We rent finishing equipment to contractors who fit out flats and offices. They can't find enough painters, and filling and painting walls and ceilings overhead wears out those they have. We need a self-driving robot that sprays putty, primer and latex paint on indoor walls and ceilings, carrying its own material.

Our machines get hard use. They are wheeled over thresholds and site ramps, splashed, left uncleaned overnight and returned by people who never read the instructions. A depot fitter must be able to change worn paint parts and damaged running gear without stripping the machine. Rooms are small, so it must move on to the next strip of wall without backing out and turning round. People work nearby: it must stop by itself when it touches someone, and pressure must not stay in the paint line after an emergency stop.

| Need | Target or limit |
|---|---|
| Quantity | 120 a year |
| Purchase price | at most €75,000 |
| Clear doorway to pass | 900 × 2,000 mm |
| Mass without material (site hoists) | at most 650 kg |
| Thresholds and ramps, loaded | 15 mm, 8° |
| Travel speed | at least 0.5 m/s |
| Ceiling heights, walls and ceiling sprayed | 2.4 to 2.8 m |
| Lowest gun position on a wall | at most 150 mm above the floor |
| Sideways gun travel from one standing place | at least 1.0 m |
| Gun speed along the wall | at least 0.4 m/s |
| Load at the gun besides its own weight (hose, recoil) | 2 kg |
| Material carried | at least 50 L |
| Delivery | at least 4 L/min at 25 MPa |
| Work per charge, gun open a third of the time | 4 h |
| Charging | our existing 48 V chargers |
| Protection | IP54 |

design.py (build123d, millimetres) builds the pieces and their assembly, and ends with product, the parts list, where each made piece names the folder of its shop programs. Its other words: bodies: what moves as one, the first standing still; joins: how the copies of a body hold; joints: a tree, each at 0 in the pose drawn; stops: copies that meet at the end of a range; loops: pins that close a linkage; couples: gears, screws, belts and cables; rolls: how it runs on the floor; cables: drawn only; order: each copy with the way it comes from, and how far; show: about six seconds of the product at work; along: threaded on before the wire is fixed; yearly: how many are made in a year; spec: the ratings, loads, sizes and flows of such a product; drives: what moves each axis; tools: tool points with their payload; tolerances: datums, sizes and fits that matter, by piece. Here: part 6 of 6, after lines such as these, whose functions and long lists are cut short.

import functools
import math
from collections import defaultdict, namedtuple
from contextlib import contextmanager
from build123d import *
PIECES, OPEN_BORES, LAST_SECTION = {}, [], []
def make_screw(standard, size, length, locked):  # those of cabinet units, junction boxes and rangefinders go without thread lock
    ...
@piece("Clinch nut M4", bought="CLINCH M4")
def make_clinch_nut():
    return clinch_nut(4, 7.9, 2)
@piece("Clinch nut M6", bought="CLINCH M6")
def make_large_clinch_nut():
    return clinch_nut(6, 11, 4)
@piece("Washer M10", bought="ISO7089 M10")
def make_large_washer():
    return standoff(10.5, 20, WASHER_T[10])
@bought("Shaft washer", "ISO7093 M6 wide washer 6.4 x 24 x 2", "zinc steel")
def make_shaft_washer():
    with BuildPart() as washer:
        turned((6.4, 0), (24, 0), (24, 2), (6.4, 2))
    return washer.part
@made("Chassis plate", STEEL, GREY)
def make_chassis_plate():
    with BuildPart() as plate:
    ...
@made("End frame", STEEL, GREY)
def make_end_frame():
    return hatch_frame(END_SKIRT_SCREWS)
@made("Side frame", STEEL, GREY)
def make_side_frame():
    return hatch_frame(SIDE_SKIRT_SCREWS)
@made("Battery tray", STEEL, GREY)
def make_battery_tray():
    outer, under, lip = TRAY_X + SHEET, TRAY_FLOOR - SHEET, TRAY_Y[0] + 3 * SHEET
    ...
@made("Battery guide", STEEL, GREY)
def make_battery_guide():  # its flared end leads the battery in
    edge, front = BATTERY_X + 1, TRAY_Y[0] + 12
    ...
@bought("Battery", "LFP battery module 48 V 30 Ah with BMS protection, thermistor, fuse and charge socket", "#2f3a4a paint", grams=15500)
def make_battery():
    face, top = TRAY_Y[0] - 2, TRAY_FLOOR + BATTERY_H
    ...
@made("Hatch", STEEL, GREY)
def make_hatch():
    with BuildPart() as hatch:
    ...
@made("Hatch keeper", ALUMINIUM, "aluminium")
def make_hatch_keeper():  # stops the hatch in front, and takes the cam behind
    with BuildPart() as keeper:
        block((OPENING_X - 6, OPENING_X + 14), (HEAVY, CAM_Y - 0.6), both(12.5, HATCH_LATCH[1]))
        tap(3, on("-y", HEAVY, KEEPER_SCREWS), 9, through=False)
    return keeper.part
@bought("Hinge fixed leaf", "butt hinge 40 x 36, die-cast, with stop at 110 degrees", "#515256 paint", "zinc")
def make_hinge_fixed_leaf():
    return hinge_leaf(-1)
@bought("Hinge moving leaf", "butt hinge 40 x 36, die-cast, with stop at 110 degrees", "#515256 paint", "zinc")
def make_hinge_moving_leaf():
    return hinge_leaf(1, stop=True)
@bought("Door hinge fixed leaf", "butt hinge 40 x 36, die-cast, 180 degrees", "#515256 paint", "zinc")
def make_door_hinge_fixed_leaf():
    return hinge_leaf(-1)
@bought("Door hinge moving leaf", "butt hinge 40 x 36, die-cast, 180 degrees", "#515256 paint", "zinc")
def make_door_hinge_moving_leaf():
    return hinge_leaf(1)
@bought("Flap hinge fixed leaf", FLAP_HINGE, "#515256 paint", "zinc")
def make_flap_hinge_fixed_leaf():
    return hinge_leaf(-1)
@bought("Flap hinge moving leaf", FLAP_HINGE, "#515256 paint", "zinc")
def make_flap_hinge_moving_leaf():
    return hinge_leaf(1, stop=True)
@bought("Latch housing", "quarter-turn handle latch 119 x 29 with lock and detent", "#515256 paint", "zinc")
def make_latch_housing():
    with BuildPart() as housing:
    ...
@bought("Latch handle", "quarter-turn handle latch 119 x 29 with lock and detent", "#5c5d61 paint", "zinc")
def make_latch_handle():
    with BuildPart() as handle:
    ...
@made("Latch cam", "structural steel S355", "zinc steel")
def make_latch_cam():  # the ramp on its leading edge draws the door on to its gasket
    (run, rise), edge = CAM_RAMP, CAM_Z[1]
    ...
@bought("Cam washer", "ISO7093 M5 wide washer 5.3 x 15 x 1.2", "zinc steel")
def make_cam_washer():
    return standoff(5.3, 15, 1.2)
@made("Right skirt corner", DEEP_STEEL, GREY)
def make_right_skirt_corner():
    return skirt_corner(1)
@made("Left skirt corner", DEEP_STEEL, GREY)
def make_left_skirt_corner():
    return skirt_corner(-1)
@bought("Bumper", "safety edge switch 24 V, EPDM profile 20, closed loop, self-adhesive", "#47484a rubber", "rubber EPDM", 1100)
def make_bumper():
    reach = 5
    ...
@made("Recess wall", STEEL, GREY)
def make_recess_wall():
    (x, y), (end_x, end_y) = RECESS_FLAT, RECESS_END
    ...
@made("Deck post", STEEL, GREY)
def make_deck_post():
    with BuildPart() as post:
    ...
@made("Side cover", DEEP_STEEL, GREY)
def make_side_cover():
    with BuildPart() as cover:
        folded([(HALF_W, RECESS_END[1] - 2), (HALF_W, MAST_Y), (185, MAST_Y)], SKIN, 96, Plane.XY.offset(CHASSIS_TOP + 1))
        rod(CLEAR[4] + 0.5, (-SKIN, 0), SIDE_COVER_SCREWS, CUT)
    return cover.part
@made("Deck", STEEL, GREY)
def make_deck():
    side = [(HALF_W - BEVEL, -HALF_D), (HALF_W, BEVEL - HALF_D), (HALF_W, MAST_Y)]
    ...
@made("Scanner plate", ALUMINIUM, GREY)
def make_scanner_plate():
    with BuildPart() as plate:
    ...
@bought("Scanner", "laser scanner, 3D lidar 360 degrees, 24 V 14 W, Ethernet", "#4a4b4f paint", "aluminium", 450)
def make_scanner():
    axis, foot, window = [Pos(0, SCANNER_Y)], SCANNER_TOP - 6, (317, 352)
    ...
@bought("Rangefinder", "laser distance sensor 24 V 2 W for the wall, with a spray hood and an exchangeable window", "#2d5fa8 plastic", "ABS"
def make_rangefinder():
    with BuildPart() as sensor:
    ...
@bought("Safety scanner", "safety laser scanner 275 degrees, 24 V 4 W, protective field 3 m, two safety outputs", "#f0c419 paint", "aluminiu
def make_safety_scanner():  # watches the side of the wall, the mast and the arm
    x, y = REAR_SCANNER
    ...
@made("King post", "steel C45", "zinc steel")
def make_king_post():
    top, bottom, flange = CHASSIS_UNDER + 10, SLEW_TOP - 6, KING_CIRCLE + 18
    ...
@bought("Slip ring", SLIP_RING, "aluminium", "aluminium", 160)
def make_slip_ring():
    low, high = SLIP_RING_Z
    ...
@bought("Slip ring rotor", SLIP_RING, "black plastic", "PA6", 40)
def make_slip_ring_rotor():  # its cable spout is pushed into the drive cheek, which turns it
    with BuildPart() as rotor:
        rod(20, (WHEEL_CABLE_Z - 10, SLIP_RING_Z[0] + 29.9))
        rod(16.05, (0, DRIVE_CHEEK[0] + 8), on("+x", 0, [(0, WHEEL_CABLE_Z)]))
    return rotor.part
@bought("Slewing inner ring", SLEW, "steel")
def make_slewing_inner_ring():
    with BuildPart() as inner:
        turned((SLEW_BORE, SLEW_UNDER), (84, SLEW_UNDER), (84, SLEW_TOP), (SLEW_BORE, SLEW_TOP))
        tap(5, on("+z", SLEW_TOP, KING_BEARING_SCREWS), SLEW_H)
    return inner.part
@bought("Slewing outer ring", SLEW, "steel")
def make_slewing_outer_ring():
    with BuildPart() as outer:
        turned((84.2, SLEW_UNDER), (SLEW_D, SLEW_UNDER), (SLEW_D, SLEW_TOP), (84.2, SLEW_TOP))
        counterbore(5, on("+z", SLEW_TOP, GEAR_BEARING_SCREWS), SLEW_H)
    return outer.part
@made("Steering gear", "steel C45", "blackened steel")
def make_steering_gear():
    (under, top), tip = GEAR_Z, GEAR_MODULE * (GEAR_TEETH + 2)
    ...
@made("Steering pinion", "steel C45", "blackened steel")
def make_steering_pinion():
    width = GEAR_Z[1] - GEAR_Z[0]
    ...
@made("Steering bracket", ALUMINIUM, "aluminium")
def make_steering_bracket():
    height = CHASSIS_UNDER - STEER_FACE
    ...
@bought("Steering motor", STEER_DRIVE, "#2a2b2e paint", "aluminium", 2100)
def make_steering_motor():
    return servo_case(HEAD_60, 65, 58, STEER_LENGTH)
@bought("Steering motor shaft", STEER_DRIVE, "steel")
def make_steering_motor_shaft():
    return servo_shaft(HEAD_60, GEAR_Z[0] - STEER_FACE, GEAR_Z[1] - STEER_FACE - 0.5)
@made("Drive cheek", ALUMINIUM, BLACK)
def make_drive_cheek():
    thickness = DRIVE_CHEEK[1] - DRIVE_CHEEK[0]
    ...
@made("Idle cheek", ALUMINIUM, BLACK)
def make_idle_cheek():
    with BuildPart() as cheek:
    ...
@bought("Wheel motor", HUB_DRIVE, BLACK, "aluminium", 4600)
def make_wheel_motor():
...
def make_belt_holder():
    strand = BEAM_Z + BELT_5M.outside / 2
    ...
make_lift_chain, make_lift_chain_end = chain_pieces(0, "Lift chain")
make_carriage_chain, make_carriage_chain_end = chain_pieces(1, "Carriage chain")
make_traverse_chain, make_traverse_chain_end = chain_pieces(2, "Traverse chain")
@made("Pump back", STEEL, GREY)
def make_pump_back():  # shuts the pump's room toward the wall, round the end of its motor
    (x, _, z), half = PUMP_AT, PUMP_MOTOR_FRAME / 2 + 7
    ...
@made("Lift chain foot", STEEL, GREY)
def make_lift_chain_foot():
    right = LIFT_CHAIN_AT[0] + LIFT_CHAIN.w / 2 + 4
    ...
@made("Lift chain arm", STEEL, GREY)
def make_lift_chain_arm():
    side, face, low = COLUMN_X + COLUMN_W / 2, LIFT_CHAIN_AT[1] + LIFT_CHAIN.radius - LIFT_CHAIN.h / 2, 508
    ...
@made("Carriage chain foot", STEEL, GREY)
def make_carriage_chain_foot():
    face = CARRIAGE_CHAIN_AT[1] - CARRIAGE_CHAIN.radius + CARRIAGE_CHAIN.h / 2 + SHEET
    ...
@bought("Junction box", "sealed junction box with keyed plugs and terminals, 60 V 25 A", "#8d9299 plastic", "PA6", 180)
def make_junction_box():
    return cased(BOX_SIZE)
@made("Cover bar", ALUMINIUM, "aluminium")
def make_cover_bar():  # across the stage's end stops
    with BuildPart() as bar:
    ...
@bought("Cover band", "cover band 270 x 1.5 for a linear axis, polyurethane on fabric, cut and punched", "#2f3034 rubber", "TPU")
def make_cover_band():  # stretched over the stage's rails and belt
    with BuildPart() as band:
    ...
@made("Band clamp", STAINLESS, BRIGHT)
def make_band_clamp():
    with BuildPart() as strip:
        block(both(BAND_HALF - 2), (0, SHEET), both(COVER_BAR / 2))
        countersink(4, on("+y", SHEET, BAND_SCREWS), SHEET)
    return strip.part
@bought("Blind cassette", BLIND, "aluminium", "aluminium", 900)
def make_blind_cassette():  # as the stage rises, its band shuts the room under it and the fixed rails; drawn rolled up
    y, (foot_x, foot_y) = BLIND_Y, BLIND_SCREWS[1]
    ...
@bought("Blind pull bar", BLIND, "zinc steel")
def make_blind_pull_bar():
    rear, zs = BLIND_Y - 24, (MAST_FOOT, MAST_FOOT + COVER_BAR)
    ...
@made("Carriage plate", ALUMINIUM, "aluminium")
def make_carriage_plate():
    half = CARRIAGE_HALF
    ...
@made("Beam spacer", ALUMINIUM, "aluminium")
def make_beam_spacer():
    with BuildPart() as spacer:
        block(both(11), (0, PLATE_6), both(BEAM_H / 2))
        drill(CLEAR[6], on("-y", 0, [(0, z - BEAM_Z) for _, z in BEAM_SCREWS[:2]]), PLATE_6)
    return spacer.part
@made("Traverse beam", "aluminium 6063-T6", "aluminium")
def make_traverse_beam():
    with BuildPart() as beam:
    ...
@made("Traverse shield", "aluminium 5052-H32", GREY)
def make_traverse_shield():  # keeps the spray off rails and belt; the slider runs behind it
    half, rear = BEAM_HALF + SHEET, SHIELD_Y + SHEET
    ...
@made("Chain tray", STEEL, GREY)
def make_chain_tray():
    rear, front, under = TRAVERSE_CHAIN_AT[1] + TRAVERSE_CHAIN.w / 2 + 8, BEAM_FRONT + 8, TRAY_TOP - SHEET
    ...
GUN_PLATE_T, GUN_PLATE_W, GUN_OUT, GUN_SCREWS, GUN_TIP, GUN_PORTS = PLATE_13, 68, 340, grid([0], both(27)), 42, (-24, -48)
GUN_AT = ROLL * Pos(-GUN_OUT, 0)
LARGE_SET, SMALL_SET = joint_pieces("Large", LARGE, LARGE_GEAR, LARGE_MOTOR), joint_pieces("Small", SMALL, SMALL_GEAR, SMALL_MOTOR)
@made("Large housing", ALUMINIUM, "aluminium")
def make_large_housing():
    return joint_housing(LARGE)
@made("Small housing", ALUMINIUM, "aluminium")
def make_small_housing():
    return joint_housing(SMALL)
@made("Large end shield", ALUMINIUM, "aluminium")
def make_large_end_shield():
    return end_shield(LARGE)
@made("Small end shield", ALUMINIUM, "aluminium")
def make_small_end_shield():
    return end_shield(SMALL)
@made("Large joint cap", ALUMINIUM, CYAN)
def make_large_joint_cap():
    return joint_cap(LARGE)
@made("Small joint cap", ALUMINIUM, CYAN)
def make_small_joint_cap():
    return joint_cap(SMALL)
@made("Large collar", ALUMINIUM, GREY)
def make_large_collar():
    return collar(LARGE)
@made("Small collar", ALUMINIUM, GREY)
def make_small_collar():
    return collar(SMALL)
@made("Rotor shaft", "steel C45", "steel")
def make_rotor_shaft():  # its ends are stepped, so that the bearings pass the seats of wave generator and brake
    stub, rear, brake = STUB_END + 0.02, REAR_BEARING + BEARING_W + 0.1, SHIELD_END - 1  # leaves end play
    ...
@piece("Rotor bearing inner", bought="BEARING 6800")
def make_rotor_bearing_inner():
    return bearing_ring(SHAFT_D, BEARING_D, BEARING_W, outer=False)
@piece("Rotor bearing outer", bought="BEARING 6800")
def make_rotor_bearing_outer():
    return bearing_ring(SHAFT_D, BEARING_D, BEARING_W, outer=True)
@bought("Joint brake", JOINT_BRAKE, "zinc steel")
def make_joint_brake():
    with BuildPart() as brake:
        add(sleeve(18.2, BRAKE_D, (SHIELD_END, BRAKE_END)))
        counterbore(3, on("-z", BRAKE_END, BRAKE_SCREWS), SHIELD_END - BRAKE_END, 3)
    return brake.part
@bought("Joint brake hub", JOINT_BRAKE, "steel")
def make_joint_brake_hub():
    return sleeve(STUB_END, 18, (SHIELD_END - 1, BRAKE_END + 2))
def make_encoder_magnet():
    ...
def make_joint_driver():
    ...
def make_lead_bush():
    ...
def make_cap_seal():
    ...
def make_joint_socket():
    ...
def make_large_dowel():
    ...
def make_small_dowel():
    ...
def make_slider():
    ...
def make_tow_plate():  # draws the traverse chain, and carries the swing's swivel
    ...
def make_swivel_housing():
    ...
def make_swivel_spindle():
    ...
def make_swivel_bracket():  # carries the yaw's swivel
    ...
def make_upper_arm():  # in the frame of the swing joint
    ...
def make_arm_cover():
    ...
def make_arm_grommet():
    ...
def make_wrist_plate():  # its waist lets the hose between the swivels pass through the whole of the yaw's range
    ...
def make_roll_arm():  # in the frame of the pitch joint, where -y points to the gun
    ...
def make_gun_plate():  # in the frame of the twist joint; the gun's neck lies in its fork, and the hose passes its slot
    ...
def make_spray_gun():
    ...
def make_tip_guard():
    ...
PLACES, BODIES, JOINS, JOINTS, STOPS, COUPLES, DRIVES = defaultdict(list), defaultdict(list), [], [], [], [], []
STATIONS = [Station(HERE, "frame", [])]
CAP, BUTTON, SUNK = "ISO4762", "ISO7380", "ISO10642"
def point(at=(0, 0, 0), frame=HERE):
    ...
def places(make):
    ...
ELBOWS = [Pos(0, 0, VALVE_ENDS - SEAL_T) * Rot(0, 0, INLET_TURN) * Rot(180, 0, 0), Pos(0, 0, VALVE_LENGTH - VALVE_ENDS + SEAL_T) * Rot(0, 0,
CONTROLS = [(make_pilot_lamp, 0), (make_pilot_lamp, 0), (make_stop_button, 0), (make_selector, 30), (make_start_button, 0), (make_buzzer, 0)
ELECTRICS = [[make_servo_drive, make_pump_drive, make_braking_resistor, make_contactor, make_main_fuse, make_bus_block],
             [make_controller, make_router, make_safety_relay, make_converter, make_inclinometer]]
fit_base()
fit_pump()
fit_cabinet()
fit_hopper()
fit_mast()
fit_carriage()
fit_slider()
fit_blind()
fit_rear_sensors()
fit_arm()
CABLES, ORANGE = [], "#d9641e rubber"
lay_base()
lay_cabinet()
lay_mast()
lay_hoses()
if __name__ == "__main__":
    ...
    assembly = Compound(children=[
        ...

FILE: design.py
        *[at * make_encoder_magnet() for at in places(make_encoder_magnet)],  # Encoder magnet
        *[at * make_joint_driver() for at in places(make_joint_driver)],  # Joint driver
        *[at * make_lead_bush() for at in places(make_lead_bush)],  # Lead bush
        *[at * make_cap_seal() for at in places(make_cap_seal)],  # Cap seal
        *[at * make_joint_socket() for at in places(make_joint_socket)],  # Joint socket
        *[at * make_large_dowel() for at in places(make_large_dowel)],  # Large dowel
        *[at * make_small_dowel() for at in places(make_small_dowel)],  # Small dowel
        *[at * make_slider() for at in places(make_slider)],  # Slider
        *[at * make_tow_plate() for at in places(make_tow_plate)],  # Tow plate
        *[at * make_swivel_housing() for at in places(make_swivel_housing)],  # Swivel housing
        *[at * make_swivel_spindle() for at in places(make_swivel_spindle)],  # Swivel spindle
        *[at * make_swivel_bracket() for at in places(make_swivel_bracket)],  # Swivel bracket
        *[at * make_upper_arm() for at in places(make_upper_arm)],  # Upper arm
        *[at * make_arm_cover() for at in places(make_arm_cover)],  # Arm cover
        *[at * make_arm_grommet() for at in places(make_arm_grommet)],  # Arm grommet
        *[at * make_wrist_plate() for at in places(make_wrist_plate)],  # Wrist plate
        *[at * make_roll_arm() for at in places(make_roll_arm)],  # Roll arm
        *[at * make_gun_plate() for at in places(make_gun_plate)],  # Gun plate
        *[at * make_spray_gun() for at in places(make_spray_gun)],  # Spray gun
        *[at * make_tip_guard() for at in places(make_tip_guard)],  # Tip guard
        *[at * make_screw(BUTTON, 3, 6, True)() for at in places(make_screw(BUTTON, 3, 6, True))],  # Button screw M3x6, thread lock
        *[at * make_screw(BUTTON, 3, 8, True)() for at in places(make_screw(BUTTON, 3, 8, True))],  # Button screw M3x8, thread lock
        *[at * make_screw(BUTTON, 3, 10, True)() for at in places(make_screw(BUTTON, 3, 10, True))],  # Button screw M3x10, thread lock
        *[at * make_screw(BUTTON, 4, 6, True)() for at in places(make_screw(BUTTON, 4, 6, True))],  # Button screw M4x6, thread lock
        *[at * make_screw(BUTTON, 4, 8, False)() for at in places(make_screw(BUTTON, 4, 8, False))],  # Button screw M4x8
        *[at * make_screw(BUTTON, 4, 8, True)() for at in places(make_screw(BUTTON, 4, 8, True))],  # Button screw M4x8, thread lock
        *[at * make_screw(BUTTON, 4, 10, True)() for at in places(make_screw(BUTTON, 4, 10, True))],  # Button screw M4x10, thread lock
        *[at * make_screw(BUTTON, 4, 12, True)() for at in places(make_screw(BUTTON, 4, 12, True))],  # Button screw M4x12, thread lock
        *[at * make_screw(BUTTON, 4, 14, True)() for at in places(make_screw(BUTTON, 4, 14, True))],  # Button screw M4x14, thread lock
        *[at * make_screw(BUTTON, 4, 30, True)() for at in places(make_screw(BUTTON, 4, 30, True))],  # Button screw M4x30, thread lock
        *[at * make_screw(BUTTON, 5, 10, True)() for at in places(make_screw(BUTTON, 5, 10, True))],  # Button screw M5x10, thread lock
        *[at * make_screw(BUTTON, 5, 12, True)() for at in places(make_screw(BUTTON, 5, 12, True))],  # Button screw M5x12, thread lock
        *[at * make_screw(BUTTON, 5, 16, True)() for at in places(make_screw(BUTTON, 5, 16, True))],  # Button screw M5x16, thread lock
        *[at * make_screw(BUTTON, 5, 20, True)() for at in places(make_screw(BUTTON, 5, 20, True))],  # Button screw M5x20, thread lock
        *[at * make_screw(BUTTON, 5, 25, True)() for at in places(make_screw(BUTTON, 5, 25, True))],  # Button screw M5x25, thread lock
        *[at * make_screw(BUTTON, 6, 10, True)() for at in places(make_screw(BUTTON, 6, 10, True))],  # Button screw M6x10, thread lock
        *[at * make_screw(BUTTON, 6, 12, True)() for at in places(make_screw(BUTTON, 6, 12, True))],  # Button screw M6x12, thread lock
        *[at * make_screw(BUTTON, 6, 14, True)() for at in places(make_screw(BUTTON, 6, 14, True))],  # Button screw M6x14, thread lock
        *[at * make_screw(BUTTON, 6, 20, True)() for at in places(make_screw(BUTTON, 6, 20, True))],  # Button screw M6x20, thread lock
        *[at * make_screw(BUTTON, 8, 16, True)() for at in places(make_screw(BUTTON, 8, 16, True))],  # Button screw M8x16, thread lock
        *[at * make_screw(BUTTON, 8, 30, True)() for at in places(make_screw(BUTTON, 8, 30, True))],  # Button screw M8x30, thread lock
        *[at * make_screw(BUTTON, 10, 16, True)() for at in places(make_screw(BUTTON, 10, 16, True))],  # Button screw M10x16, thread lock
        *[at * make_screw(CAP, 2.5, 6, True)() for at in places(make_screw(CAP, 2.5, 6, True))],  # Cap screw M2.5x6, thread lock
        *[at * make_screw(CAP, 3, 16, True)() for at in places(make_screw(CAP, 3, 16, True))],  # Cap screw M3x16, thread lock
        *[at * make_screw(CAP, 3, 40, True)() for at in places(make_screw(CAP, 3, 40, True))],  # Cap screw M3x40, thread lock
        *[at * make_screw(CAP, 3, 45, True)() for at in places(make_screw(CAP, 3, 45, True))],  # Cap screw M3x45, thread lock
        *[at * make_screw(CAP, 4, 12, True)() for at in places(make_screw(CAP, 4, 12, True))],  # Cap screw M4x12, thread lock
        *[at * make_screw(CAP, 4, 14, True)() for at in places(make_screw(CAP, 4, 14, True))],  # Cap screw M4x14, thread lock
        *[at * make_screw(CAP, 4, 16, True)() for at in places(make_screw(CAP, 4, 16, True))],  # Cap screw M4x16, thread lock
        *[at * make_screw(CAP, 4, 45, True)() for at in places(make_screw(CAP, 4, 45, True))],  # Cap screw M4x45, thread lock
        *[at * make_screw(CAP, 5, 10, True)() for at in places(make_screw(CAP, 5, 10, True))],  # Cap screw M5x10, thread lock
        *[at * make_screw(CAP, 5, 14, False)() for at in places(make_screw(CAP, 5, 14, False))],  # Cap screw M5x14
        *[at * make_screw(CAP, 5, 14, True)() for at in places(make_screw(CAP, 5, 14, True))],  # Cap screw M5x14, thread lock
        *[at * make_screw(CAP, 5, 16, True)() for at in places(make_screw(CAP, 5, 16, True))],  # Cap screw M5x16, thread lock
        *[at * make_screw(CAP, 5, 20, True)() for at in places(make_screw(CAP, 5, 20, True))],  # Cap screw M5x20, thread lock
        *[at * make_screw(CAP, 5, 25, True)() for at in places(make_screw(CAP, 5, 25, True))],  # Cap screw M5x25, thread lock
        *[at * make_screw(CAP, 5, 35, True)() for at in places(make_screw(CAP, 5, 35, True))],  # Cap screw M5x35, thread lock
        *[at * make_screw(CAP, 5, 45, True)() for at in places(make_screw(CAP, 5, 45, True))],  # Cap screw M5x45, thread lock
        *[at * make_screw(CAP, 6, 14, True)() for at in places(make_screw(CAP, 6, 14, True))],  # Cap screw M6x14, thread lock
        *[at * make_screw(CAP, 6, 16, True)() for at in places(make_screw(CAP, 6, 16, True))],  # Cap screw M6x16, thread lock
        *[at * make_screw(CAP, 6, 20, True)() for at in places(make_screw(CAP, 6, 20, True))],  # Cap screw M6x20, thread lock
        *[at * make_screw(CAP, 6, 25, True)() for at in places(make_screw(CAP, 6, 25, True))],  # Cap screw M6x25, thread lock
        *[at * make_screw(CAP, 6, 50, True)() for at in places(make_screw(CAP, 6, 50, True))],  # Cap screw M6x50, thread lock
        *[at * make_screw(CAP, 6, 65, True)() for at in places(make_screw(CAP, 6, 65, True))],  # Cap screw M6x65, thread lock
        *[at * make_screw(CAP, 8, 10, True)() for at in places(make_screw(CAP, 8, 10, True))],  # Cap screw M8x10, thread lock
        *[at * make_screw(CAP, 8, 16, True)() for at in places(make_screw(CAP, 8, 16, True))],  # Cap screw M8x16, thread lock
        *[at * make_screw(CAP, 8, 20, True)() for at in places(make_screw(CAP, 8, 20, True))],  # Cap screw M8x20, thread lock
        *[at * make_screw(CAP, 8, 25, True)() for at in places(make_screw(CAP, 8, 25, True))],  # Cap screw M8x25, thread lock
        *[at * make_screw(CAP, 8, 70, True)() for at in places(make_screw(CAP, 8, 70, True))],  # Cap screw M8x70, thread lock
        *[at * make_screw(CAP, 8, 80, True)() for at in places(make_screw(CAP, 8, 80, True))],  # Cap screw M8x80, thread lock
        *[at * make_screw(CAP, 10, 25, True)() for at in places(make_screw(CAP, 10, 25, True))],  # Cap screw M10x25, thread lock
        *[at * make_screw(SUNK, 4, 8, True)() for at in places(make_screw(SUNK, 4, 8, True))],  # Countersunk screw M4x8, thread lock
        *[at * make_screw(SUNK, 4, 10, True)() for at in places(make_screw(SUNK, 4, 10, True))],  # Countersunk screw M4x10, thread lock
        *[at * make_screw(SUNK, 4, 12, True)() for at in places(make_screw(SUNK, 4, 12, True))],  # Countersunk screw M4x12, thread lock
        *[at * make_screw(SUNK, 6, 16, True)() for at in places(make_screw(SUNK, 6, 16, True))],  # Countersunk screw M6x16, thread lock
        *[at * make_screw(SUNK, 6, 20, True)() for at in places(make_screw(SUNK, 6, 20, True))],  # Countersunk screw M6x20, thread lock
        *[at * make_screw(SUNK, 8, 25, True)() for at in places(make_screw(SUNK, 8, 25, True))],  # Countersunk screw M8x25, thread lock
    ])

product = {
    "name": "Construction spraying robot",
    "yearly": 120,

    "pieces": PIECES,
    "bodies": dict(BODIES),
    "joins": JOINS,
    "joints": JOINTS,
    "stops": STOPS,
    "loops": [{"between": ["rod", "plunger"], "at": point((WRIST_X, -PUMP_DEPTH / 2, 0), PUMP), "axis": [0, 1, 0]}],
    "couples": COUPLES,
    "rolls": {"along": [0, 1, 0], "wheels": [[f"wheel {k}", f"Tyre-{k}"] for k in (1, 2, 3, 4)]},
    "drives": DRIVES,
    "tools": [{"on": "Tip guard-1", "at": point((0, 0, GUN_TIP), GUN_AT), "payload_kg": 2}],
    # 48 V battery rail: four 30 Ah modules on pairs of 10 mm2, 150 A fuse, 35 mm2 out and back. Through two contactors, which the safety relay (two stop buttons, bumper,
    #   safety scanner, and the controller for the front scanner) opens, to the fused branches of the power bus:
    #   servo drives 1 to 4 (wheel motor with brake and encoder, through its slip ring; steering motor with encoder; 2 x 25 A), drive 5 (lift and carriage motors with brakes,
    #   encoders and limit switches), drive 6 (traverse motor and its switches), pump drive (100 A on three cores of 25 mm2; encoder, pump transducer) with its resistor.
    #   From drive 6's terminals the trunk also takes 48 V, fused at 10 A, and CAN to the four joint drivers, which feed stator, brake and gun valve.
    # 24 V 10 A rail from the converter: controller (rangefinders, CAN to drives, inclinometer and IO board), router (scanner, antenna), safety relay (safety scanner,
    #   bypass valve), inclinometer, and the IO board (outputs: fans, lamps, buzzer; inputs: selectors, start button, level and filter pressure sensors).
    "cables": CABLES,
    "tolerances": {"together": [["Pump head", "Pump plate"]]},
    "order": STATIONS[0].steps,
    "show": [
        {"move": {"roll": 300}, "seconds": 0.5},
        {"move": {**{f"steer {k}": 90 for k in (1, 2, 3, 4)}, "swing": 90, "traverse": 40}, "seconds": 0.7},
        {"move": {"twist": -180, "pitch": 10}, "seconds": 1.0},
        {"move": {"lift": STROKE, "carriage": STROKE, "pitch": -20, "crank": 1080}, "seconds": 2.3},
        {"move": {"traverse": 340, "swing": 50, "yaw": -40, "twist": 0, "crank": 1440}, "seconds": 1.0},
        {"move": {"lift": 0, "carriage": 0, "pitch": 0, "crank": 2520}, "seconds": 2.3}],
    "spec": {"grams": 590000, "size": [830, None, 1780], "volts": 48, "watts": 1200, "run_hours": 4, "ip": 54,
             "flows": [{"of": "water", "bar": 250, "bore": 6, "open": {"inlet valve": VALVE_LIFT, "outlet valve": VALVE_LIFT},
                        **{mouth: point((ELBOW_TAIL - 3, 0, ELBOW_RISE), valve * elbow) for mouth, valve, elbow in zip(("in", "out"), VALVES, ELBOWS)}}]},
}
